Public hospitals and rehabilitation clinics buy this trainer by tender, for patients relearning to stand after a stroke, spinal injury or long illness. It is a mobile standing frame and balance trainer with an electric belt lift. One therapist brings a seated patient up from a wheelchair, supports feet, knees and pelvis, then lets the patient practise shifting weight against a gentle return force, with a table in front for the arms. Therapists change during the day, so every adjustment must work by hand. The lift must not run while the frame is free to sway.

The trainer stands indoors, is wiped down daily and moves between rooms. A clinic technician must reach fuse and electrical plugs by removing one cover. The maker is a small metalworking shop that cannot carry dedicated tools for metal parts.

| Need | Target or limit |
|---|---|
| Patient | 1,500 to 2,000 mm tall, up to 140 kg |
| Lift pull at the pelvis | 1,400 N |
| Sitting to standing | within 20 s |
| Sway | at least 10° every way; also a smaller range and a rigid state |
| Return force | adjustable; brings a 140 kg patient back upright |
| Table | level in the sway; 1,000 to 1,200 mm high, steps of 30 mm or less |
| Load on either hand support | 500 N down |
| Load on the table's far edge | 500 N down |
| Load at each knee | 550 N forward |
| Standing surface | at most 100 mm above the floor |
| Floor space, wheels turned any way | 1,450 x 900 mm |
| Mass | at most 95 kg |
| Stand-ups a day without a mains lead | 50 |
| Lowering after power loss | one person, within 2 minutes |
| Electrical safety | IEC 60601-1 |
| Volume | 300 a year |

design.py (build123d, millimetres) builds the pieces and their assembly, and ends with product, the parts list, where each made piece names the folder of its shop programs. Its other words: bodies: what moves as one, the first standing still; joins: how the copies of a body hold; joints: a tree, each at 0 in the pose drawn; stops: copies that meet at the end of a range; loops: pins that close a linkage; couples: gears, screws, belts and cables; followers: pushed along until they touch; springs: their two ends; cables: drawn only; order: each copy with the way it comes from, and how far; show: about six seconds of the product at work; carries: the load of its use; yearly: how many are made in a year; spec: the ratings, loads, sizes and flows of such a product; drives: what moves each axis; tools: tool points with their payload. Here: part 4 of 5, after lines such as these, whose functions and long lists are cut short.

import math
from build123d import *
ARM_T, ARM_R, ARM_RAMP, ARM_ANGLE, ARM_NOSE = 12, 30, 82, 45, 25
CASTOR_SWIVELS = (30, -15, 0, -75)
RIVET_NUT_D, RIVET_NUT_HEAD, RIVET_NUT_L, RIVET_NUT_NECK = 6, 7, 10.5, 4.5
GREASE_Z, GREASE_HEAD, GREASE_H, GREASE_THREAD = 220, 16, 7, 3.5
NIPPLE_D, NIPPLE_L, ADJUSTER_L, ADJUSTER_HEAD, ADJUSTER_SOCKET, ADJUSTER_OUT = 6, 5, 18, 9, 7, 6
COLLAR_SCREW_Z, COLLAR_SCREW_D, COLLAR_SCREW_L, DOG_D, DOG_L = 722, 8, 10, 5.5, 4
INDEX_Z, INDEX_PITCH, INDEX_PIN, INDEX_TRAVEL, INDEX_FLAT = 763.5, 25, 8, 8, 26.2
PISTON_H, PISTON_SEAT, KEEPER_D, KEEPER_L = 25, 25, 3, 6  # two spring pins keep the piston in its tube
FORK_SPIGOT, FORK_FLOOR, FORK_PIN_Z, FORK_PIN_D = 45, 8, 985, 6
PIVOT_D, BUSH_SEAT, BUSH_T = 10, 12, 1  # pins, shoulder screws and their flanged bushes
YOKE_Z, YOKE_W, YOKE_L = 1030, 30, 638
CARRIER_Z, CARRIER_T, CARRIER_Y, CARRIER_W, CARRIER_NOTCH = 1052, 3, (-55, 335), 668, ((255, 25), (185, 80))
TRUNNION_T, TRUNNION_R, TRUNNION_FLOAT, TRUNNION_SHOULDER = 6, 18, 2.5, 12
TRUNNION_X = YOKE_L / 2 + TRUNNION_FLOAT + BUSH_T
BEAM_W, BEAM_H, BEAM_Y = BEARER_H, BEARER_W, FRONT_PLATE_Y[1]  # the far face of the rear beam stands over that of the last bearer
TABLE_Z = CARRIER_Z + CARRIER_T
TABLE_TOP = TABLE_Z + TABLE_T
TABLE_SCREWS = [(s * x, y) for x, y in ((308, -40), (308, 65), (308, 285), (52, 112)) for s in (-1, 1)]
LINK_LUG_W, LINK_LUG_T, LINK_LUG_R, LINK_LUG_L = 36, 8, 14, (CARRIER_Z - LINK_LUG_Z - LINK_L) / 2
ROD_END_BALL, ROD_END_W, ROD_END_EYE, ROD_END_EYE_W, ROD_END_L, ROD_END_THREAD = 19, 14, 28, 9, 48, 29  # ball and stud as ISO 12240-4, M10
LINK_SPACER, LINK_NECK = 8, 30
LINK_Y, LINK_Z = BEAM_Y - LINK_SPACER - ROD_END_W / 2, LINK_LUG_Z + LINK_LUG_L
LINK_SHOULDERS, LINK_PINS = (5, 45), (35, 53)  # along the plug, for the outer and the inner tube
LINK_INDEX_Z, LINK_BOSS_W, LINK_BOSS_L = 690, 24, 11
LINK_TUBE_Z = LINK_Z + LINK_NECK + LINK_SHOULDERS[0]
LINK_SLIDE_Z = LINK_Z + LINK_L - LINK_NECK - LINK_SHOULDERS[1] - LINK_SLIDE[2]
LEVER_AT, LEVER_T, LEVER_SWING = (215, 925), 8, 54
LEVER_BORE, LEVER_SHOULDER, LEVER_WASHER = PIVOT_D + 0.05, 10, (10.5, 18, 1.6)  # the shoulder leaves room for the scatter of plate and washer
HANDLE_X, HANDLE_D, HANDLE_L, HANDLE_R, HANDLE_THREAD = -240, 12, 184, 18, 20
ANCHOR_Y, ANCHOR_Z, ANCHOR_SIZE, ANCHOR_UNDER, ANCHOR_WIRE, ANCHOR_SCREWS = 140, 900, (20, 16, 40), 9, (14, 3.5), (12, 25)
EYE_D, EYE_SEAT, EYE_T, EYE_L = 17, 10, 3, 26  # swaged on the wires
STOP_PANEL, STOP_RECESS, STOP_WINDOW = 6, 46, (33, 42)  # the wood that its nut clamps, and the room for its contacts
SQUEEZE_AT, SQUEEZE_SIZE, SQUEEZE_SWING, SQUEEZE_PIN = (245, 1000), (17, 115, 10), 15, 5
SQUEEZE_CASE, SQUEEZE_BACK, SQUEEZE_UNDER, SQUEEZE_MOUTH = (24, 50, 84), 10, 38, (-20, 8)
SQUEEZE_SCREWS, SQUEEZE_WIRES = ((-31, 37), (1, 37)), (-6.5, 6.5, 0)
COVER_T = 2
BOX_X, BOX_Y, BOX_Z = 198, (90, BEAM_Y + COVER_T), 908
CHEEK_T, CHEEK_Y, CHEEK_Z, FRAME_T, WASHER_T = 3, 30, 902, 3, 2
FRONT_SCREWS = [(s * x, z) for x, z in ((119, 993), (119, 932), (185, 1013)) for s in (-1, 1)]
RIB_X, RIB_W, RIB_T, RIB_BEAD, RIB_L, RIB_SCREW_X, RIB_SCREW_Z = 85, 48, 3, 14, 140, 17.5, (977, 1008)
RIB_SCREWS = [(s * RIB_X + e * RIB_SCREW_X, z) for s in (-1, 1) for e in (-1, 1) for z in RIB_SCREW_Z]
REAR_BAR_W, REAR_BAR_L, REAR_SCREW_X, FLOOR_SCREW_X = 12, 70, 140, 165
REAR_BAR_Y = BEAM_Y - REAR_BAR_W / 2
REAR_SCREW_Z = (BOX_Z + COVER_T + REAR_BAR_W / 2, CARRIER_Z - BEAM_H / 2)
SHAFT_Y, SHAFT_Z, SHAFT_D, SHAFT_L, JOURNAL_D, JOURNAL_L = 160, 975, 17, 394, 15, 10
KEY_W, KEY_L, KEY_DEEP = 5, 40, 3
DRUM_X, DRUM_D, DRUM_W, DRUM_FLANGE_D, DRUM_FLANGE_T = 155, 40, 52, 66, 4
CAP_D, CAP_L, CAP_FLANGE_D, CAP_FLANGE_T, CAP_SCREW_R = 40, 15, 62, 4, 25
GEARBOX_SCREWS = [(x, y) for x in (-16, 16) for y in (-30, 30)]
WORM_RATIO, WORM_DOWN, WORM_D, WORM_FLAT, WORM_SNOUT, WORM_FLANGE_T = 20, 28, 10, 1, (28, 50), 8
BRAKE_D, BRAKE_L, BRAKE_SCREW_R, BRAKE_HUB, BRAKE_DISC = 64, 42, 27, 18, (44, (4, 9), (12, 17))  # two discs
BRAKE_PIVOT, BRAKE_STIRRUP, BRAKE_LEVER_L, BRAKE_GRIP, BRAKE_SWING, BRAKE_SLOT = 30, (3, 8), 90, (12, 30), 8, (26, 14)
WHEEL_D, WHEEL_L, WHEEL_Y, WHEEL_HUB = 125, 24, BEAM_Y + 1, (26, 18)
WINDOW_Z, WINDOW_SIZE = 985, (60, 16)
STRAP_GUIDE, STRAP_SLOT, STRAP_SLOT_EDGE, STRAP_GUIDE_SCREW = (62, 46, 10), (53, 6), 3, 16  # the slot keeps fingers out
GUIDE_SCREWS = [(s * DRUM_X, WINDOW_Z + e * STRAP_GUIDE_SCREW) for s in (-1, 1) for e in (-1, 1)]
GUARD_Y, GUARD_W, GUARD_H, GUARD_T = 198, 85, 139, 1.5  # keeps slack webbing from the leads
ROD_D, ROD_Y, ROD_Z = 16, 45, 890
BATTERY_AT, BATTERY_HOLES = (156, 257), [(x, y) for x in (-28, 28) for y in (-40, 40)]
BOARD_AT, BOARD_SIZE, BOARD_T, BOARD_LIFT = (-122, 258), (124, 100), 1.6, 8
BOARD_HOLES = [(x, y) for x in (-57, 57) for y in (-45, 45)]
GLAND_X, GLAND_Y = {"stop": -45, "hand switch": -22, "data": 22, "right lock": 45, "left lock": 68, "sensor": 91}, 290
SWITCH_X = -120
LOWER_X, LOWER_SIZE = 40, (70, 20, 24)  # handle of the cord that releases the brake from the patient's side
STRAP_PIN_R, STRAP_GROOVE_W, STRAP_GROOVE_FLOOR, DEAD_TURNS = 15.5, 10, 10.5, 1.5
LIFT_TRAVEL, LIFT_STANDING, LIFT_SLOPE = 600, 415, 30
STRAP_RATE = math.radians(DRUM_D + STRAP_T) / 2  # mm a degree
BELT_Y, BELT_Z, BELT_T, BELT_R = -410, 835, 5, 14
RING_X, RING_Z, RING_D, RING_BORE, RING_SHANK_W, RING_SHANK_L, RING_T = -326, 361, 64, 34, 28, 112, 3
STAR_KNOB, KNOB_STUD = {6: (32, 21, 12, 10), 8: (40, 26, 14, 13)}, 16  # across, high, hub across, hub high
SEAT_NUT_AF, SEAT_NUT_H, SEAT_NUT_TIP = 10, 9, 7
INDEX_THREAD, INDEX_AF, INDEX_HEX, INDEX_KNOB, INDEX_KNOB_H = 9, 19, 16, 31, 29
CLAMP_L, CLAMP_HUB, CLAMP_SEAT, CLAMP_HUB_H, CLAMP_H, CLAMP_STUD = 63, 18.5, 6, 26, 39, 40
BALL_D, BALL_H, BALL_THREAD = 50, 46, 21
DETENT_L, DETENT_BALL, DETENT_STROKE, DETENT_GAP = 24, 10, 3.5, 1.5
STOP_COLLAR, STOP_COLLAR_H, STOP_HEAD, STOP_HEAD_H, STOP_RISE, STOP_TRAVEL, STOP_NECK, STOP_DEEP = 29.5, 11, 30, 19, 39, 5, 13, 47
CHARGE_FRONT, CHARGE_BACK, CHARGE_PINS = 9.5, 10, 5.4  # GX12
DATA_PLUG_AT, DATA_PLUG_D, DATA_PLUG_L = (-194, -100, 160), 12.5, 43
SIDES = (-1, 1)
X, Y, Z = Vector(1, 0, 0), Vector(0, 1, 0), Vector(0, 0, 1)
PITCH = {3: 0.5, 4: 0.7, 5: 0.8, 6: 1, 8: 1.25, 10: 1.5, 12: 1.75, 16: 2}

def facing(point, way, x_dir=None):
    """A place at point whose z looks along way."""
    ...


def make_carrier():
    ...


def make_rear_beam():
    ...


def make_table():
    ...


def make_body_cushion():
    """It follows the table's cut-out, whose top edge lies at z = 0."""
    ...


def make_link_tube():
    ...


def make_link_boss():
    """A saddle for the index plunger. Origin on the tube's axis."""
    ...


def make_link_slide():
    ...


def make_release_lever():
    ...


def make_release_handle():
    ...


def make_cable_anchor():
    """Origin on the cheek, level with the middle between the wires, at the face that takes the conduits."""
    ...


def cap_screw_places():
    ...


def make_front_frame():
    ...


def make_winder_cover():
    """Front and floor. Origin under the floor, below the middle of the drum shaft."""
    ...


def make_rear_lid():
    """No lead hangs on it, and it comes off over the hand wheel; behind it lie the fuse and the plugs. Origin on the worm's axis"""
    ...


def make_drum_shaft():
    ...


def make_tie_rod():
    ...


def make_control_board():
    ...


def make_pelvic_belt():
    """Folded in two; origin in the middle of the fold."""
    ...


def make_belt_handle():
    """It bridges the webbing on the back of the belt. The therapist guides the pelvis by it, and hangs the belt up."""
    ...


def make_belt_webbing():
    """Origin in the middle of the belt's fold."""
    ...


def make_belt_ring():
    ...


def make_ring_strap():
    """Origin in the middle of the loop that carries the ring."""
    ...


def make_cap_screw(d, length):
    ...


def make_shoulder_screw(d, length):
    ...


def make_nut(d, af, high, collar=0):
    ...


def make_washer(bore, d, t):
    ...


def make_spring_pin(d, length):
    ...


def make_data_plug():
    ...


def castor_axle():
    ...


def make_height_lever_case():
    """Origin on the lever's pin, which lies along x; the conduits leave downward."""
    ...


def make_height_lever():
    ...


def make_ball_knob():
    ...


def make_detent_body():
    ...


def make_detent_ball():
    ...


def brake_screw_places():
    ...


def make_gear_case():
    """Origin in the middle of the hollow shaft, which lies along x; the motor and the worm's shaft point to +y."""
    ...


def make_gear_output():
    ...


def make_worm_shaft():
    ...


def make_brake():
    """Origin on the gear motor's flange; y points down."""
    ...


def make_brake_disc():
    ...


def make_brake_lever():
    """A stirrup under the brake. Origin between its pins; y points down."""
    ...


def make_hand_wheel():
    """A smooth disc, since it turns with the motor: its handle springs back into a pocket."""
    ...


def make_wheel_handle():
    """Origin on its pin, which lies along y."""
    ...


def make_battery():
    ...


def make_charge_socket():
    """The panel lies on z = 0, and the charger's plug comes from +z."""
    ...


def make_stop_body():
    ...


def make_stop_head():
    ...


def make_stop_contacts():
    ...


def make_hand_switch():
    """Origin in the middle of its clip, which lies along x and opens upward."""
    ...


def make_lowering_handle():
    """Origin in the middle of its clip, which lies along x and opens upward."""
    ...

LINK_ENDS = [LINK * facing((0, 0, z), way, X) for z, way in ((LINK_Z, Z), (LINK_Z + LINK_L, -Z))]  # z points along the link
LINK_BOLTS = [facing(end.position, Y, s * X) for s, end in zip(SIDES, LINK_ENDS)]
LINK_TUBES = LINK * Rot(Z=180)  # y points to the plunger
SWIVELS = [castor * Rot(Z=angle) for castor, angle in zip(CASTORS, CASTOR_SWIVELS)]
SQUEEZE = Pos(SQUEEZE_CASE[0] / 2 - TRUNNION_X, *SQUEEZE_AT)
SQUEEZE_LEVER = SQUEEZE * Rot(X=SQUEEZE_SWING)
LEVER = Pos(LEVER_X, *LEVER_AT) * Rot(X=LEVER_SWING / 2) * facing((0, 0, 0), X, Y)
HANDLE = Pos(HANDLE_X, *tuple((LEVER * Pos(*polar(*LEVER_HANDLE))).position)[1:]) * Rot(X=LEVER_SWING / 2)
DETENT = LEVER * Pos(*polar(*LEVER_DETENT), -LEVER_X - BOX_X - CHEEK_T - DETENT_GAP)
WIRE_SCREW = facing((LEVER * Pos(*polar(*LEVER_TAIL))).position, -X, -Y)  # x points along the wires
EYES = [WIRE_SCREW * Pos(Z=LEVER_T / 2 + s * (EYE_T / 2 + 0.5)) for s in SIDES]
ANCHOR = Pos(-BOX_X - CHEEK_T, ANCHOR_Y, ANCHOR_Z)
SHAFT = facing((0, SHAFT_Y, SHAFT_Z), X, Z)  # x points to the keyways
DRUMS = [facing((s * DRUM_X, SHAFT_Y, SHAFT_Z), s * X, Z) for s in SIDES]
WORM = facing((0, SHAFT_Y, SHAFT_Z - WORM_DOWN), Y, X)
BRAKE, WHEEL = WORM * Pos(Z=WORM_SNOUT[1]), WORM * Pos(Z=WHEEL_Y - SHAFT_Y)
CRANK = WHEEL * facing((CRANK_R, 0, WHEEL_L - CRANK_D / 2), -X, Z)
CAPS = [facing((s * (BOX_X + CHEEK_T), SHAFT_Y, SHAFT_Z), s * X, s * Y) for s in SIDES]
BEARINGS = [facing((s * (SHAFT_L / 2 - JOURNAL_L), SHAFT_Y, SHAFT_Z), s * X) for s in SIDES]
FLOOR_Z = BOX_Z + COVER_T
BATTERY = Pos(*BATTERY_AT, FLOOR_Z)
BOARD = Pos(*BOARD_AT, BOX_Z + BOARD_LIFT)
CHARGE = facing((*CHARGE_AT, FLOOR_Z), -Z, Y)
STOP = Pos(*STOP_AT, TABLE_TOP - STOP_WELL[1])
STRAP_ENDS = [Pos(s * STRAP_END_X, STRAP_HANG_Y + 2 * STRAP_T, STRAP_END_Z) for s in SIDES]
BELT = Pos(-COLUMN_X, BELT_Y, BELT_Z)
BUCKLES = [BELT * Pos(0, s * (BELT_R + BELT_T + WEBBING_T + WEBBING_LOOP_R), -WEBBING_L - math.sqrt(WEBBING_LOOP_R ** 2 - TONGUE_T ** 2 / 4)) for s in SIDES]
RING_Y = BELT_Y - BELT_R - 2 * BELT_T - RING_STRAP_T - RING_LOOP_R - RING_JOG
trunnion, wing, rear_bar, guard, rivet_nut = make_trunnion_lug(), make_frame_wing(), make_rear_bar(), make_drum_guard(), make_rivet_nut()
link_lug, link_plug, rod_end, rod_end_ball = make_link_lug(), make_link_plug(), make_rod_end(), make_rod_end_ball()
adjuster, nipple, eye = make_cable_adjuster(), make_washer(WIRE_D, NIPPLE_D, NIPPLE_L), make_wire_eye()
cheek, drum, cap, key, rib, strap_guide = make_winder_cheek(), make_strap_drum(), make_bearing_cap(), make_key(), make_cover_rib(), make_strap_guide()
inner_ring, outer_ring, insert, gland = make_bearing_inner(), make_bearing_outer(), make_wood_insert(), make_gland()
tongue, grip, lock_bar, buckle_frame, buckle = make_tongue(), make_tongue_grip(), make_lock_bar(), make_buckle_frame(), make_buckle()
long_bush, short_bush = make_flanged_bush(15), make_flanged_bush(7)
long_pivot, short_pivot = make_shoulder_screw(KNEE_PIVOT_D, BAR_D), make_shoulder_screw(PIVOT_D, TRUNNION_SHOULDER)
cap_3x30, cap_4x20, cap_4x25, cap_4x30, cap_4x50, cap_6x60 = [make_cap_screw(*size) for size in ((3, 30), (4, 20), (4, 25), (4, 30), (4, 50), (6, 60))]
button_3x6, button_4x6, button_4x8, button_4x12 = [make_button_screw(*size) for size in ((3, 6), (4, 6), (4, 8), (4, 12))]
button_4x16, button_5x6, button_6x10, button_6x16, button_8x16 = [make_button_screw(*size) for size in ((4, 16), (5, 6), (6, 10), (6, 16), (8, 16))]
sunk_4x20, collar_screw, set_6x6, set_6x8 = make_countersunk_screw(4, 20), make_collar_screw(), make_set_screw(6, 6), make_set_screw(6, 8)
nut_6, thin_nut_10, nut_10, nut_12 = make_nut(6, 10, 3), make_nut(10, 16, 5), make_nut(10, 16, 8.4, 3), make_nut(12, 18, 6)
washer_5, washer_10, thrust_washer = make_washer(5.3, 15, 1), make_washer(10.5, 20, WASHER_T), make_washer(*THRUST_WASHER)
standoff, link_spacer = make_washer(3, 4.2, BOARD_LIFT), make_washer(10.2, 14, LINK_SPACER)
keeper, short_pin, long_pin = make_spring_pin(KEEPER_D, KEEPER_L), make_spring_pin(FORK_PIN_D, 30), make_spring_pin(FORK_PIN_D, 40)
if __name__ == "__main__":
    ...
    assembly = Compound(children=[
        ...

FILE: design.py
        *[place * Pos(Z=BEAM_Y - LINK_Y + LINK_LUG_T) * nut_10 for place in LINK_BOLTS],  # Link nut
        *[place * rod_end_ball for place in LINK_BOLTS],  # Rod end ball
        *[place * rod_end for place in LINK_ENDS],  # Rod end
        *[place * facing((0, 0, LINK_NECK), -Z) * thin_nut_10 for place in LINK_ENDS],  # Rod end nut
        *[place * Pos(Z=LINK_NECK) * link_plug for place in LINK_ENDS],  # Link plug
        LINK_TUBES * Pos(Z=LINK_TUBE_Z) * make_link_tube(),  # Link tube-1
        LINK_TUBES * Pos(Z=LINK_INDEX_Z) * make_link_boss(),  # Link boss-1
        LINK_TUBES * Pos(Z=LINK_SLIDE_Z) * make_link_slide(),  # Link slide-1
        LINK_ENDS[0] * facing((15, 0, LINK_NECK + LINK_PINS[0]), X) * short_pin,  # Link foot pin-1
        LINK_ENDS[1] * facing((12, 0, LINK_NECK + LINK_PINS[1]), X) * make_spring_pin(FORK_PIN_D, 24),  # Link head pin-1

        Pos(0, 0, CARRIER_Z) * make_carrier(),  # Carrier-1
        *[facing((x, 0, YOKE_Z), X, Y) * trunnion for x in (-TRUNNION_X - TRUNNION_T, TRUNNION_X)],  # Trunnion lug
        *[facing((s * (BOX_X + CHEEK_T), BOX_Y[0] + COVER_T + FRAME_T / 2, CARRIER_Z), -s * Y, s * X) * wing for s in SIDES],  # Frame wing

        Pos(0, BEAM_Y - BEAM_W / 2, CARRIER_Z - BEAM_H / 2) * make_rear_beam(),  # Rear beam-1
        *[facing((s * TRUNNION_X, 0, YOKE_Z), -s * X) * short_bush for s in SIDES],  # Trunnion bush
        *[facing((s * YOKE_L / 2, 0, YOKE_Z), s * X) * short_pivot for s in SIDES],  # Trunnion screw
        *[facing((-YOKE_L / 2 - x, 0, YOKE_Z), -X) * washer_10 for x in (0.2, TRUNNION_SHOULDER - WASHER_T)],  # Trunnion washer
        Pos(0, 0, TABLE_Z) * make_table(),  # Table-1
        *[facing((x, y, TABLE_Z), -Z) * insert for x, y in TABLE_SCREWS],  # Table insert
        *[facing((x, y, CARRIER_Z), -Z) * button_6x16 for x, y in TABLE_SCREWS],  # Table screw
        Pos(0, 0, TABLE_TOP) * make_body_cushion(),  # Body cushion-1

        LEVER * make_release_lever(),  # Release lever-1
        HANDLE * make_release_handle(),  # Release handle-1
        HANDLE * Pos(Z=HANDLE_L - HANDLE_THREAD) * make_ball_knob(),  # Ball knob-1
        facing((-BOX_X - CHEEK_T, *LEVER_AT), -X) * make_shoulder_screw(PIVOT_D, LEVER_SHOULDER),  # Lever pivot-1
        facing((-BOX_X - CHEEK_T, *LEVER_AT), -X) * make_washer(*LEVER_WASHER),  # Lever washer-1
        facing((-BOX_X, *LEVER_AT), X) * make_nut(8, 13, 6.8, 2.4),  # Lever nut-1
        DETENT * make_detent_body(),  # Detent body-1
        DETENT * make_detent_ball(),  # Detent ball-1
        WIRE_SCREW * make_washer(6.4, EYE_SEAT, LEVER_T),  # Wire spacer-1
        *[place * eye for place in EYES],  # Wire eye
        WIRE_SCREW * Pos(Z=LEVER_T) * make_washer(6.4, 18, 1.6),  # Wire washer-1
        WIRE_SCREW * Pos(Z=LEVER_T + 1.6) * make_cap_screw(6, 16),  # Wire screw-1
        ANCHOR * make_cable_anchor(),  # Cable anchor-1
        *[ANCHOR * facing((-ANCHOR_SIZE[0], ANCHOR_SIZE[1] / 2, z), -X) * cap_4x25 for z in ANCHOR_SCREWS],  # Anchor screw
        SQUEEZE * make_height_lever_case(),  # Height lever case-1
        SQUEEZE_LEVER * make_height_lever(),  # Height lever-1
        *[SQUEEZE * facing((SQUEEZE_CASE[0] / 2, y, z), X) * cap_4x30 for y, z in SQUEEZE_SCREWS],  # Lever case screw

        *[facing((x, SHAFT_Y, SHAFT_Z), X, Y) * cheek for x in (-BOX_X - CHEEK_T, BOX_X)],  # Winder cheek
        facing((0, BOX_Y[0] + COVER_T + FRAME_T, SHAFT_Z), -Y, X) * make_front_frame(),  # Front frame-1
        *[Pos(s * BOX_X, REAR_BAR_Y, REAR_SCREW_Z[0]) * Rot(Y=90 - 90 * s) * rear_bar for s in SIDES],  # Rear bar
        *[facing((s * (BOX_X - GUARD_W / 2), GUARD_Y, CARRIER_Z - GUARD_H / 2), Y, X) * guard for s in SIDES],  # Drum guard
        facing((0, ROD_Y, ROD_Z), X) * make_tie_rod(),  # Tie rod-1
        *[facing((s * (BOX_X + CHEEK_T), ROD_Y, ROD_Z), s * X) * button_8x16 for s in SIDES],  # Tie rod screw
        Pos(0, SHAFT_Y, SHAFT_Z) * make_gear_case(),  # Gear motor-1
        SHAFT * make_gear_output(),  # Gear motor output-1
        WORM * make_worm_shaft(),  # Worm shaft-1
        BRAKE * make_brake(),  # Brake-1
        BRAKE * make_brake_disc(),  # Brake disc-1
        BRAKE * Pos(Z=BRAKE_PIVOT) * make_brake_lever(),  # Brake lever-1
        *[BRAKE * Pos(*at, BRAKE_L) * cap_4x50 for at in brake_screw_places()],  # Brake screw
        WHEEL * make_hand_wheel(),  # Hand wheel-1
        CRANK * make_wheel_handle(),  # Wheel handle-1
        WHEEL * facing((WHEEL_HUB[0] / 2, 0, -WHEEL_HUB[1] / 2), X) * make_spring_pin(KEEPER_D, WHEEL_HUB[0]),  # Wheel pin-1
        *[Pos(x, SHAFT_Y + y, TABLE_Z) * button_6x16 for x, y in GEARBOX_SCREWS],  # Motor screw
        SHAFT * make_drum_shaft(),  # Drum shaft-1
        *[Pos(x, SHAFT_Y, SHAFT_Z + SHAFT_D / 2 - KEY_DEEP) * key for x in (-DRUM_X, 0, DRUM_X)],  # Shaft key
        *[place * drum for place in DRUMS],  # Strap drum
        *[place * facing((SHAFT_D / 2 + KEY_W - KEY_DEEP + 8, 0, 0), X) * set_6x8 for place in DRUMS],  # Drum screw
        *[place * facing((-STRAP_PIN_R, 0, -DRUM_W / 2 - DRUM_FLANGE_T), -Z) * cap_6x60 for place in DRUMS],  # Strap pin
        *[place * inner_ring for place in BEARINGS],  # Bearing inner ring
        *[place * outer_ring for place in BEARINGS],  # Bearing outer ring
        *[place * cap for place in CAPS],  # Bearing cap
        *[place * Pos(*at, CAP_FLANGE_T) * button_4x8 for place in CAPS for at in cap_screw_places()],  # Cap screw
        Pos(0, SHAFT_Y, BOX_Z) * make_winder_cover(),  # Winder cover-1
        *[facing((x, BOX_Y[0], z), -Y) * button_4x6 for x, z in FRONT_SCREWS],  # Front screw
        *[Pos(s * RIB_X, BOX_Y[0], BOX_Z) * Rot(Z=180) * rib for s in SIDES],  # Cover rib
        *[facing((x, BOX_Y[0] - RIB_T, z), -Y) * button_4x8 for x, z in RIB_SCREWS],  # Rib screw
        *[facing((s * DRUM_X, BOX_Y[0], WINDOW_Z), -Y, X) * strap_guide for s in SIDES],  # Strap guide
        *[facing((x, BOX_Y[0] - STRAP_GUIDE[2], z), -Y) * button_4x16 for x, z in GUIDE_SCREWS],  # Guide screw
        *[facing((s * FLOOR_SCREW_X, REAR_BAR_Y, BOX_Z), -Z) * button_4x12 for s in SIDES],  # Floor screw
        *[facing((s * REAR_SCREW_X, BEAM_Y, REAR_SCREW_Z[1]), Y) * rivet_nut for s in SIDES],  # Lid nut
        facing((0, BEAM_Y, SHAFT_Z - WORM_DOWN), Y, -X) * make_rear_lid(),  # Rear lid-1
        *[facing((s * REAR_SCREW_X, BOX_Y[1], z), Y) * button_4x12 for s in SIDES for z in REAR_SCREW_Z],  # Rear screw

        BATTERY * make_battery(),  # Battery-1
        *[BATTERY * facing((x, y, -COVER_T), -Z) * button_4x8 for x, y in BATTERY_HOLES],  # Battery screw
        BOARD * make_control_board(),  # Control board-1
        *[BOARD * Pos(x, y, -BOARD_LIFT) * standoff for x, y in BOARD_HOLES],  # Standoff
        *[BOARD * Pos(x, y, BOARD_T) * button_3x6 for x, y in BOARD_HOLES],  # Board screw
        CHARGE * make_charge_socket(),  # Charging socket-1
        CHARGE * Pos(Z=COVER_T) * make_nut(12, 14, 2),  # Charging socket nut-1
        *[facing((x, GLAND_Y, BOX_Z), -Z) * gland for x in GLAND_X.values()],  # Cable gland
        *[Pos(x, GLAND_Y, FLOOR_Z) * Rot(Z=30) * nut_12 for x in GLAND_X.values()],  # Gland nut
        STOP * make_stop_body(),  # Emergency stop-1
        STOP * make_stop_head(),  # Emergency stop head-1
        STOP * Pos(Z=-STOP_PANEL - 6) * make_washer(22, 29, 6),  # Emergency stop nut-1
        STOP * make_stop_contacts(),  # Emergency stop contacts-1
        Pos(SWITCH_X, ROD_Y, ROD_Z) * make_hand_switch(),  # Hand switch-1
        Pos(LOWER_X, ROD_Y, ROD_Z) * make_lowering_handle(),  # Lowering handle-1
        Pos(*DATA_PLUG_AT) * make_data_plug(),  # Data plug-1

        *[place * grip for place in STRAP_ENDS],  # Tongue grip
        *[place * tongue for place in STRAP_ENDS],  # Buckle tongue
        *[place * lock_bar for place in STRAP_ENDS],  # Tongue lock bar
        BELT * make_pelvic_belt(),  # Pelvic belt-1
        BELT * facing((0, -BELT_R - BELT_T, 0), -Y, X) * make_belt_handle(),  # Belt handle-1
        BELT * make_belt_webbing(),  # Belt webbing-1
        *[place * buckle_frame for place in BUCKLES],  # Buckle frame
        *[place * buckle for place in BUCKLES],  # Belt buckle
        Pos(RING_X, RING_Y, RING_Z + RING_SHANK_L - 3.6) * make_ring_strap(),  # Ring strap-1
        facing((RING_X, RING_Y, RING_Z), -Y, X) * make_belt_ring(),  # Belt ring-1
    ])


# ---- Product

STEEL, S355, STAINLESS, FREE_STAINLESS = "mild steel S235", "structural steel S355", "stainless steel 304", "stainless steel 303"
BAR_ALLOY, SHEET_ALLOY, ACETAL, TOUGH_STEEL = "aluminium 6061-T6", "aluminium 5052-H32", "acetal (POM)", "alloy steel 42CrMo4"
GREY, TREAD, BLACK, PLASTIC, PAD, WEB = "#76829b paint", "#4a4848 paint", "#141416 paint", "black plastic", "#19191b plastic", "black fabric"
BRIGHT, ZINC, ANODISED, RUBBER = "stainless steel", "zinc steel", "black", "black rubber"
HANDS = (("left", 1, -1), ("right", 2, 1))  # name, number of the copy, side

MADE = {
    "Cross member": (STEEL, GREY), "Side rail": (STEEL, GREY), "Castor arm": (S355, GREY), "Column seat": (STEEL, GREY), "Bearer": (STEEL, GREY),
    "Foot plate": (SHEET_ALLOY, TREAD), "Front plate": (SHEET_ALLOY, TREAD), "Edge trim": ("aluminium 6063-T6", "aluminium"),
    "Heel band": (STEEL, BLACK), "Heel post": (STEEL, BLACK), "Heel peg": (FREE_STAINLESS, BRIGHT), "Foot strap": ("fabric", WEB), "Hook strap": ("fabric", WEB),
    "Joint foot": (BAR_ALLOY, "aluminium"), "Spring plug": (TOUGH_STEEL, "blackened steel"), "Cardan cross": ("phosphor bronze", "bronze"),
    "Column stem": (TOUGH_STEEL, "blackened steel"), "Main spring": ("spring steel", "blackened steel"), "Thrust cup": (ACETAL, PLASTIC),
    "Spring housing": (BAR_ALLOY, BLACK), "Stiffness sleeve": (S355, ZINC), "Spring seat": (S355, ZINC), "Soft spring": ("spring steel", "blackened steel"),
    "Buffer rim": ("rubber NBR", RUBBER), "Lock cone": (ACETAL, PLASTIC), "Joint boot": ("rubber NBR", RUBBER),
    "Lock spring": (STAINLESS, BRIGHT), "Wire guide": (STAINLESS, BRIGHT),
    "Cable lug": (STAINLESS, BRIGHT), "Column tube": (S355, "chrome"), "Knee sleeve": (STAINLESS, BRIGHT), "Guide bush": (ACETAL, PLASTIC),
    "Column collar": (BAR_ALLOY, ANODISED), "Inner tube": (S355, "chrome"), "Guide piston": (ACETAL, PLASTIC),
    "Column fork": ("aluminium 7075-T6", ANODISED), "Head boot": ("rubber NBR", RUBBER), "Knee clamp": (BAR_ALLOY, ANODISED),
    "Knee bar": (STAINLESS, BRIGHT), "Bar end": (ACETAL, PLASTIC), "Knee block": (BAR_ALLOY, ANODISED), "Knee arm": (STEEL, BLACK),
    "Knee bracket": (S355, BLACK), "Pad plate": (SHEET_ALLOY, "aluminium"), "Knee pad": ("foam", PAD),
    "Left rail holder": (BAR_ALLOY, ANODISED), "Right rail holder": (BAR_ALLOY, ANODISED),
    "Handrail": (STAINLESS, BRIGHT), "Hip arm": (STAINLESS, BRIGHT), "Hip plate": (STAINLESS, BRIGHT), "Hip pad": ("foam", PAD),
    "Yoke": (BAR_ALLOY, ANODISED), "Carrier": (S355, BLACK), "Trunnion lug": (S355, BLACK), "Frame wing": (S355, BLACK), "Rear beam": (STEEL, BLACK),
    "Table": ("plywood", "beech"), "Body cushion": ("foam", PAD),
    "Link lug": (S355, BLACK), "Link plug": (BAR_ALLOY, ANODISED), "Link tube": (BAR_ALLOY, BLACK), "Link boss": (BAR_ALLOY, BLACK), "Link slide": (BAR_ALLOY, ANODISED),
    "Release lever": (S355, "blackened steel"), "Release handle": (S355, "blackened steel"), "Cable anchor": (BAR_ALLOY, ANODISED),
    "Winder cheek": (S355, BLACK), "Front frame": (STEEL, BLACK), "Rear bar": (STEEL, BLACK), "Drum guard": (STEEL, BLACK), "Tie rod": (FREE_STAINLESS, BRIGHT),
    "Drum shaft": (TOUGH_STEEL, "blackened steel"), "Strap drum": (BAR_ALLOY, "aluminium"), "Bearing cap": (BAR_ALLOY, ANODISED),
    "Winder cover": (SHEET_ALLOY, BLACK), "Rear lid": (SHEET_ALLOY, BLACK), "Cover rib": ("aluminium 6063-T6", ANODISED), "Strap guide": (ACETAL, PLASTIC),
    "Control board": ("FR4", "green plastic"),
    "Pelvic belt": ("fabric", WEB), "Belt handle": ("fabric", WEB), "Belt webbing": ("fabric", WEB),
    "Ring strap": ("fabric", WEB), "Belt ring": (STAINLESS, BRIGHT),
}
# Screws are class 10.9 or better; those without a lock nut go in with thread locker.
STANDARD = {
    "Plate screw": "ISO10642 M4x20", "Trim screw": "ISO7380 M4x12", "Strap screw": "ISO7380 M5x6", "Foot screw": "ISO4762 M10x30", "Plug screw": "ISO4762 M16x40",
    "Switch screw": "ISO4762 M3x30", "Adjuster nut": "ISO4035 M6",
    "Pad screw": "ISO7380 M6x10", "Handrail screw": "ISO4026 M6x6", "Sensor screw": "ISO4762 M4x20", "Lever case screw": "ISO4762 M4x30", "Brake screw": "ISO4762 M4x50",
    "Link screw": "ISO4762 M10x55", "Link nut": "ISO7040 M10", "Rod end nut": "ISO4035 M10", "Trunnion washer": "NYLON M10",
    "Table screw": "ISO7380 M6x16", "Lever nut": "ISO7040 M8",
    "Wire screw": "ISO4762 M6x16", "Anchor screw": "ISO4762 M4x25", "Tie rod screw": "ISO7380 M8x16", "Motor screw": "ISO7380 M6x16",
    "Drum screw": "ISO4026 M6x8", "Strap pin": "ISO4762 M6x60", "Bearing inner ring": "BEARING 6002", "Bearing outer ring": "BEARING 6002",
    "Cap screw": "ISO7380 M4x8", "Front screw": "ISO7380 M4x6", "Rib screw": "ISO7380 M4x8", "Guide screw": "ISO7380 M4x16",
    "Floor screw": "ISO7380 M4x12", "Rear screw": "ISO7380 M4x12", "Battery screw": "ISO7380 M4x8",
    "Standoff": "STANDOFF M3x8", "Board screw": "ISO7380 M3x6", "Cable gland": "GLAND M12", "Gland nut": "ISO4035 M12x1.5",
}


def thread(male, d, z0, z1, pitch=None, at=(0, 0)):
    return {"male": male, "d": d, "pitch": pitch or PITCH[d], "from": [*at, z0], "to": [*at, z1]}


def unit(name, material, finish, grams, *threads):
    return {"bought": name, "material": material, "finish": finish, "grams": grams, **({"threads": list(threads)} if threads else {})}


CASTOR = "swivel castor 75 x 32, 100 high, stem M12 x 12 with locking patch, total lock, 150 kg"
ROD_END = "maintenance-free wide-angle spherical rod end, male M10, bore 10, ball 14 wide, eye 9 wide, tilt 18 degrees, 12 kN"
LIMIT_SWITCH = "sealed plunger limit switch, one NO contact, 24 V 1 A, travel 4, 2 N, with lead"
CHARGE_SOCKET = "round panel socket GX12 with nut for the battery charger, 2 pins, 5 A"
BUCKLE = "belt buckle with steel frame, slot for 50 mm webbing, 10 kN"
GAS = {leg: f"gas spring 8/18, stroke 300, {newtons} N at mid-stroke, M8 studs" for leg, newtons in (("Left", 55), ("Right", 160), ("Link", 130))}
HEIGHT_PLUNGER = "index plunger for a 5 mm Bowden conduit, short thread M16x1.5, pin 8, travel 8, spring return, no rest position"
HEIGHT_LEVER = "squeeze lever for three Bowden wires, pull 8, spring return"
INDEX = "index plunger with short thread M16x1.5, pin 8, travel 8, rest position"
GEAR_MOTOR = "motor 24 V 150 W with worm gearbox 200:1, 15 rpm, 40 N m, hollow shaft 17, free end and flange on its 20:1 worm, end switches"
SPRING_BRAKE = "spring-applied brake with two discs, 4 N m, 24 V 16 W, bore 10 with flat, 64 x 42, steel flange, hand release with spring return"
HAND_WHEEL = "solid disc hand wheel 125, bore 10 with flat, with a revolving handle that folds back by its spring"
STOP_BUTTON = "latching emergency stop for a 22 mm hole, twist release, two NC contacts, 10 A"
LOCK_PIN = "stainless ball lock pin with push button, 8 across, grip 55"
PLUNGER = "ball plunger M16 x 24, slot, steel, 50 to 110 N"
TONGUE = "steel buckle tongue with moulded grip and self-locking adjuster, slot for 50 mm webbing, 10 kN"
SHORT_KNOB = unit("star knob 40, M8x16 stud, DIN 6336", ZINC, PLASTIC, 29, thread(True, 8, 0, -KNOB_STUD))
SHORT_PIN = unit("slotted spring pin ISO 8752 6 x 30, heavy duty, 26.04 kN", "spring steel", "oiled spring steel", 3.9)
LONG_PIN = unit("slotted spring pin ISO 8752 6 x 40, heavy duty, 26.04 kN", "spring steel", "oiled spring steel", 5.2)
RIVET_NUT = unit("blind rivet nut M4, small countersunk head, sheet 1.5-3, steel", STEEL, ZINC, 1.2, thread(False, 4, -RIVET_NUT_L, -RIVET_NUT_NECK))
UNITS = {
    "Plate nut": RIVET_NUT, "Trim nut": RIVET_NUT, "Lid nut": RIVET_NUT,
    "Stem pin": LONG_PIN, "Handrail pin": LONG_PIN, "Fork pin": SHORT_PIN, "Arm pin": SHORT_PIN, "Link foot pin": SHORT_PIN,
    "Link head pin": unit("slotted spring pin ISO 8752 6 x 24, heavy duty, 26.04 kN", "spring steel", "oiled spring steel", 3.1),
    "Piston pin": unit("slotted spring pin ISO 8752 3 x 6, heavy duty, 6.32 kN", "spring steel", "oiled spring steel", 0.2),
    "Wheel pin": unit("slotted spring pin ISO 8752 3 x 26, heavy duty, 6.32 kN", "spring steel", "oiled spring steel", 0.9),
    "Seat pin": unit("slotted spring pin ISO 8752 10 x 45, heavy duty, 70.16 kN", "spring steel", "oiled spring steel", 17),
    "Yoke pin": unit("hardened dowel pin 10 m6 x 50, steel, ISO 8734", "hardened steel", "hardened steel", 31),
    "Lower cardan pin": unit("hardened dowel pin 12 m6 x 45, steel, ISO 8734", "hardened steel", "hardened steel", 40),
    "Upper cardan pin": unit("hardened dowel pin 10 m6 x 18, steel, ISO 8734", "hardened steel", "hardened steel", 11),
    "Plug pin": unit("hardened dowel pin 5 m6 x 14, steel, ISO 8734", "hardened steel", "hardened steel", 2),
    "Thrust washer": unit("thrust bearing washer LS 6590, 65 x 90 x 5.25, hardened and ground", "bearing steel", "hardened steel", 125),
    "Strap washer": unit("large or penny washer ISO7093 M5, 15 x 1, zinc steel", STEEL, ZINC, 1.2),
    "Wire washer": unit("large or penny washer ISO7093 M6, 18 x 1.6, zinc steel", STEEL, ZINC, 2.8),
    "Lever washer": unit("small washer ISO7092 M10, 18 x 1.6, zinc steel", STEEL, ZINC, 2.1),
    "Rod end": unit(ROD_END, ZINC, ZINC, 37, thread(True, 10, ROD_END_L - ROD_END_THREAD, ROD_END_L)),
    "Rod end ball": unit(ROD_END, "bearing steel", "chrome", 17),
    "Link spacer": unit("steel spacer sleeve 10.2 x 14 x 8", STEEL, ZINC, 4.5),
    "Lock switch": unit(LIMIT_SWITCH, "PA6", PLASTIC, 22),
    "Lock switch plunger": unit(LIMIT_SWITCH, STAINLESS, BRIGHT, 2),
    "Wire eye": unit("swaged eye terminal for 2 mm wire, hole 10.3", ZINC, ZINC, 5),
    "Rail key": unit("square-ended parallel key DIN6885 B 6 x 6 x 40, steel C45", "steel C45", "bright steel", 11),
    "Cable adjuster": unit("adjusting screw M6 x 18 for a 5 mm pull-cable conduit", "brass", "nickel", 5, thread(True, 6, 0, -ADJUSTER_L)),
    "Wire nipple": unit("swaged nipple 6 x 5 for 2 mm wire", "brass", "nickel", 1),
    "Data plug": unit("moulded-on circular plug M8, 4 pins, straight", "PA6", PLASTIC, 7),
    "Castor head": unit(CASTOR, ZINC, ZINC, 60, thread(True, 12, 0, ARM_T)),
    "Castor fork": unit(CASTOR, ZINC, "#c4c2bf paint", 210),
    "Castor wheel": unit(CASTOR, "PA6", "#b4b4b6 plastic", 75),
    "Castor tyre": unit(CASTOR, "polyurethane", "#3a3c42 rubber", 75),
    "Ball lock pin": unit(LOCK_PIN, STAINLESS, BRIGHT, 31),
    "Ball lock pin handle": unit(LOCK_PIN, "PA6", PLASTIC, 6),
    "Resistance knob": unit("star knob 32, M6x16 stud, DIN 6336", ZINC, PLASTIC, 16, thread(True, 6, 0, -KNOB_STUD)),
    "Knob nut": unit("hexagon nut with ball seat DIN 6330 B M6, class 10", "steel C45", ZINC, 4, thread(False, 6, 0, SEAT_NUT_H)),
    "Grease nipple": unit("flat grease nipple, head 16, short thread M8x1", ZINC, ZINC, 10, thread(True, 8, 0, -GREASE_THREAD, 1)),
    "Height plunger": unit(HEIGHT_PLUNGER, ZINC, ZINC, 55, thread(True, 16, -1, -INDEX_THREAD, 1.5)),
    "Height pin": unit(HEIGHT_PLUNGER, "hardened steel", "blackened steel", 13),
    "Height lever case": unit(HEIGHT_LEVER, "PA6-GF30", PLASTIC, 70),
    "Height lever": unit(HEIGHT_LEVER, "PA6-GF30", PLASTIC, 28),
    "Knee knob": SHORT_KNOB, "Hip knob": SHORT_KNOB,
    "Block knob": unit("star knob 40, M8x50 stud, DIN 6336", ZINC, PLASTIC, 42, thread(True, 8, 0, -50)),
    "Index body": unit(INDEX, ZINC, ZINC, 35, thread(True, 16, -1, -INDEX_THREAD, 1.5)),
    "Index pin": unit(INDEX, "steel pin, blackened, with a pa6 knob", "black", 35),
    **{f"{leg} gas spring rod": unit(name, "hardened shaft steel", "chrome", 160, thread(True, 8, 0, -10)) for leg, name in GAS.items()},
    **{f"{leg} gas spring cylinder": unit(name, STEEL, BLACK, 230, thread(True, 8, 0, 10)) for leg, name in GAS.items()},
    "Collar screw": unit("set screw with dog point DIN 915 M8 x 10, 45H, with locking patch", "hardened steel", "blackened steel", 2.5,
                         thread(True, COLLAR_SCREW_D, 0, DOG_L - COLLAR_SCREW_L)),
    "Bar pivot": unit("shoulder screw 16 x 30, M12, ISO 7379, 12.9, with locking patch", "alloy steel 12.9", "blackened steel", 98, thread(True, 12, -3.7, -18)),
    "Trunnion screw": unit("shoulder screw 10 x 12, M8, ISO 7379, 12.9, with locking patch", "alloy steel 12.9", "blackened steel", 22, thread(True, 8, -2.8, -13)),
    "Lever pivot": unit("shoulder screw 10 x 10, M8, ISO 7379, 12.9, with locking patch", "alloy steel 12.9", "blackened steel", 21, thread(True, 8, -2.8, -13)),
    "Clamping lever": unit("adjustable clamping lever M8 x 40, lever 63 mm, zinc", STEEL, BLACK, 88, thread(True, 8, 0, -CLAMP_STUD)),
    "Handrail plug": unit("tube end plug or cap, plug for tube dia. 30 x 2.5-4", "polyethylene", PLASTIC, 4),
    "Tilt sensor": unit("two-axis tilt sensor 5 V 0.1 W, serial output", "ABS", "light grey plastic", 15),
    "Yoke bush": unit("flanged plain bush 10 x 12 x 15, flange 18, plastic", "filled pa6 with solid lubricant", "dark grey plastic", 1),
    "Trunnion bush": unit("flanged plain bush 10 x 12 x 7, flange 18, plastic", "filled pa6 with solid lubricant", "dark grey plastic", 0.6),
    "Table insert": unit("self-tapping wood insert M6 x 13", "zinc alloy", "zinc", 1.8, thread(False, 6, -13, -4), thread(True, 12, -13, 0, -3.5)),
    "Ball knob": unit("ball knob DIN 319 C50, M12, black", "phenolic plastic", "polished black plastic", 86.5, thread(False, HANDLE_D, 0, BALL_THREAD)),
    "Detent body": unit(PLUNGER, STEEL, "blackened steel", 29, thread(True, 16, -DETENT_L, 0, 2)),
    "Detent ball": unit(PLUNGER, "hardened steel", "hardened steel", 4),
    "Gear motor": unit(GEAR_MOTOR, "aluminium A380", BLACK, 2400, *[thread(False, 6, CARRIER_Z - SHAFT_Z, CARRIER_Z - SHAFT_Z - 14, at=at) for at in GEARBOX_SCREWS],
                       *[{"male": False, "d": 4, "pitch": PITCH[4], "from": [x, WORM_SNOUT[1], -WORM_DOWN - y], "to": [x, WORM_SNOUT[1] - WORM_FLANGE_T, -WORM_DOWN - y]}
                         for x, y in brake_screw_places()]),
    "Gear motor output": unit(GEAR_MOTOR, "steel C45", "steel", 215),
    "Worm shaft": unit(GEAR_MOTOR, "steel C45", "steel", 120),
    "Brake": unit(SPRING_BRAKE, STEEL, ZINC, 600),
    "Brake disc": unit(SPRING_BRAKE, "steel hub, two aluminium discs with linings", "black linings", 55),
    "Brake lever": unit(SPRING_BRAKE, STEEL, BLACK, 35),
    "Hand wheel": unit(HAND_WHEEL, "PA6-GF30", PLASTIC, 190),
    "Wheel handle": unit(HAND_WHEEL, "PA6-GF30", PLASTIC, 40),
    "Shaft key": unit("parallel key DIN6885 A 5 x 5 x 40, steel C45", "steel C45", "bright steel", 7.6),
    "Battery": unit("lithium-ion battery pack 24 V (7 cells) 4 Ah, 25 A, with protection board, thermistor and charging leads, 96 x 72 x 45", "ABS", PLASTIC, 590,
                    *[thread(False, 4, 0, 8, at=at) for at in BATTERY_HOLES]),
    "Charging socket": unit(CHARGE_SOCKET, "zinc alloy, nickel plated", "nickel", 6, thread(True, 12, 0, CHARGE_FRONT, 1)),
    "Charging socket nut": unit(CHARGE_SOCKET, "brass, nickel plated", "nickel", 1, thread(False, 12, 0, 2, 1)),
    "Wire spacer": unit("steel spacer sleeve 6.4 x 10 x 8", STEEL, ZINC, 2.9),
    "Emergency stop": unit(STOP_BUTTON, "PA6", PLASTIC, 14, thread(True, 22, -STOP_NECK, -0.5, 1.5)),
    "Emergency stop head": unit(STOP_BUTTON, "PA6", "red plastic", 9),
    "Emergency stop nut": unit(STOP_BUTTON, "PA6", "grey plastic", 4, thread(False, 22, 0, 6, 1.5)),
    "Emergency stop contacts": unit(STOP_BUTTON, "PA6", PLASTIC, 28),
    "Hand switch": unit("hand switch with hook, two hold-to-run buttons, a 10 k dial and a charge gauge, 24 V 1 A", "ABS", PLASTIC, 80),
    "Lowering handle": unit("pull handle 70 with a clip for a 16 mm rod, for a 3 mm cord", "PA6", "red plastic", 30),
    "Tongue grip": unit(TONGUE, "PA6", PLASTIC, 18),
    "Buckle tongue": unit(TONGUE, "alloy steel 42CrMo4", "chrome", 40),
    "Tongue lock bar": unit(TONGUE, "alloy steel 42CrMo4", "blackened steel", 22),
    "Buckle frame": unit(BUCKLE, "alloy steel 42CrMo4", "blackened steel", 40),
    "Belt buckle": unit(BUCKLE, "PA6", PLASTIC, 100),
}


def copies(name, *numbers):
    return [f"{name}-{k}" for k in numbers]


def run(name, count, first=1):
    return copies(name, *range(first, first + count))


def each(k, *names):
    return [f"{name}-{k}" for name in names]


def half(k, name, count):
    """The copies on one side, of a piece that has count on each."""
    return run(name, count, (k - 1) * count + 1)


def put(what, way=None, travel=60, **more):
    return {"put": what, **({"from": list(way), "travel": travel} if way else {}), **more}


def group(name, steps, way, travel):
    return [{"group": name, "steps": steps}, put(["@" + name], way, travel)]


def point(place, *at):
    return [round(v, 2) for v in (place * Pos(*(at or (0, 0, 0)))).position]


def hinge(name, on, moves, at, axis, **more):
    return {"name": name, "type": "hinge", "on": on, "moves": moves, "at": list(at), "axis": list(axis), **more}


def slide(name, on, moves, at, axis, travel, **more):
    return {"name": name, "type": "slide", "on": on, "moves": moves, "at": list(at), "axis": list(axis), "range": list(travel), **more}


def all_of(count, *names):
    return [copy for name in names for copy in run(name, count)]


PELVIC_BELT = each(1, "Pelvic belt", "Belt handle", "Belt webbing", "Ring strap", "Belt ring") + all_of(2, "Buckle frame", "Belt buckle")
LINK_BOLT = ("Link lug", "Link screw", "Link nut", "Rod end ball")
GAS_RODS, GAS_CYLINDERS = [[f"{leg} gas spring {part}-1" for leg in GAS] for part in ("rod", "cylinder")]
LINK_END = ("Rod end", "Rod end nut", "Link plug")
bodies = {
    "base": ["Cross member-1"],
    "knee bar": ["Knee bar-1", *all_of(2, "Bar end", "Knee block", "Block knob", "Index body")],
    "yoke": ["Yoke-1", *run("Yoke bush", 4), *all_of(2, "Trunnion screw", "Trunnion washer")],
    "table": [*each(1, "Carrier", "Rear beam", "Table", "Body cushion", "Lever pivot", "Lever washer", "Lever nut", "Cable anchor", "Front frame", "Tie rod",
                    "Gear motor", "Winder cover", "Rear lid", "Battery", "Control board", "Charging socket", "Charging socket nut", "Emergency stop",
                    "Emergency stop nut", "Emergency stop contacts", "Hand switch", "Lowering handle", "Brake", "Height lever case"),
              *each(2, *LINK_BOLT), *half(2, "Link spacer", 2), *run("Brake screw", 3),
              *all_of(2, "Trunnion lug", "Trunnion bush", "Frame wing", "Anchor screw", "Winder cheek", "Rear bar", "Drum guard", "Tie rod screw",
                      "Bearing outer ring", "Bearing cap", "Cover rib", "Strap guide", "Floor screw", "Lid nut", "Lever case screw", "Head boot"),
              *all_of(4, "Motor screw", "Guide screw", "Rear screw", "Battery screw", "Standoff", "Board screw"), *all_of(len(GLAND_X), "Cable gland", "Gland nut"),
              *all_of(len(TABLE_SCREWS), "Table insert", "Table screw"), *run("Cap screw", 6), *run("Front screw", len(FRONT_SCREWS)), *run("Rib screw", len(RIB_SCREWS))],
    "link": each(1, "Link tube", "Link boss", "Link foot pin", *LINK_END) + ["Height plunger-3", GAS_RODS[2]],
    "inner link": each(1, "Link slide", "Link head pin") + each(2, *LINK_END) + [GAS_CYLINDERS[2]],
    "link index pin": ["Height pin-3"],
    "height lever": ["Height lever-1"],
    "release lever": each(1, "Release lever", "Release handle", "Ball knob", "Detent body", "Wire screw", "Wire spacer", "Wire washer"),
    "detent ball": ["Detent ball-1"],
    "winder": ["Drum shaft-1", "Gear motor output-1", *run("Shaft key", 3), *all_of(2, "Strap drum", "Drum screw", "Strap pin", "Bearing inner ring")],
    "worm": each(1, "Worm shaft", "Brake disc", "Hand wheel", "Wheel pin"),
    "wheel handle": ["Wheel handle-1"],
    "brake lever": ["Brake lever-1"],
    "stop head": ["Emergency stop head-1"],
}
joints, stops, springs = [], [], []
couples = [{"follows": "worm", "drive": "winder", "ratio": WORM_RATIO, "between": ["Worm shaft-1", "Gear motor output-1"], "unit": True},
           *[{"follows": f"{leg} index", "drive": "height release", "ratio": INDEX_TRAVEL / SQUEEZE_SWING, "cable": True} for leg in ("left", "right", "link")]]
followers = [{"joint": "detent", "between": ["Detent ball-1", "Winder cheek-1"], "toward": -1}]
joins = [
    *[["Carrier-1", other, "weld"] for other in (*all_of(2, "Trunnion lug", "Winder cheek", "Frame wing"), "Front frame-1", "Rear beam-1")],
    *[[bearer, "Cross member-1", "weld"] for bearer in copies("Bearer", 2, 3)],  # five stitches of 60 under each flange
    ["Link lug-1", "Bearer-4", "weld"], ["Link lug-2", "Rear beam-1", "weld"], ["Link boss-1", "Link tube-1", "weld"],
    ["Link foot pin-1", "Link plug-1", "press"], ["Link head pin-1", "Link plug-2", "press"], ["Wheel pin-1", "Worm shaft-1", "press"],
    ["Release lever-1", "Release handle-1", "weld"], ["Body cushion-1", "Table-1", "glue"],
    *[[boot, "Carrier-1", "glue"] for boot in run("Head boot", 2)],  # threaded on before the fork, and pushed up when the carrier is on
    *[[bush, "Yoke-1", "press"] for bush in run("Yoke bush", 4)],
    *[[standoff, "Winder cover-1", "press"] for standoff in run("Standoff", 4)],
    *[[*each(k, "Knee pad", "Pad plate"), "glue"] for k in range(1, 7)],
    *[[nut, f"Bearer-{k}", "crimp"] for k in range(1, 5) for nut in half(k, "Plate nut", 3)],
    *[[nut, "Bearer-1", "crimp"] for nut in run("Trim nut", 2)],
    *[[nut, "Rear beam-1", "crimp"] for nut in run("Lid nut", 2)],
    *[[pin, "Foot plate-1", "snap"] for pin in run("Ball lock pin", 4)],  # its balls lock under the plate until its button is pressed
    *[[*each(k, "Ball lock pin handle", "Ball lock pin"), "press"] for k in range(1, 5)],
    ["Hand switch-1", "Tie rod-1", "snap"], ["Lowering handle-1", "Tie rod-1", "snap"],
    ["Belt handle-1", "Handrail-1", "rests"], ["Belt handle-1", "Pelvic belt-1", "sew"], ["Belt webbing-1", "Pelvic belt-1", "sew"],
    ["Ring strap-1", "Belt handle-1", "sew"], ["Belt ring-1", "Ring strap-1", "rests"],
]
for k, (swivel, rail) in enumerate(zip(SWIVELS, copies("Side rail", 1, 2, 1, 2)), 1):
    bodies |= {f"castor {k}": [f"Castor fork-{k}"], f"wheel {k}": each(k, "Castor wheel", "Castor tyre")}
    joints += [hinge(f"swivel {k}", "base", f"castor {k}", point(swivel), Z),
               hinge(f"wheel {k}", f"castor {k}", f"wheel {k}", point(swivel * castor_axle()), point(Rot(Z=CASTOR_SWIVELS[k - 1]), 0, 1, 0))]
    joins.append([f"Castor arm-{k}", rail, "weld"])

HEIGHTS, KNEES = {"left height": 0, "right height": 0, "link height": 0}, {"left knee": 0, "right knee": 0}
PINS_IN, PINS_OUT = {"height release": 0}, {"height release": SQUEEZE_SWING}
PINS_DRAWN = {f"{leg} index": INDEX_TRAVEL for leg in ("left", "right", "link")}
WOUND, STANDING = [math.ceil(-travel / STRAP_RATE) for travel in (LIFT_TRAVEL, LIFT_STANDING)]
TRAINING = HEIGHTS | KNEES | {"winder": STANDING}  # the patient sways once the straps are drawn in
RAISED = KNEES | dict.fromkeys(HEIGHTS, 4 * INDEX_PITCH)
UPRIGHT = {"left pitch": 0, "left roll": 0, "table": 0}

SETTING = UPRIGHT | PINS_OUT | PINS_DRAWN | {"yoke": 0, "left knee": 0}
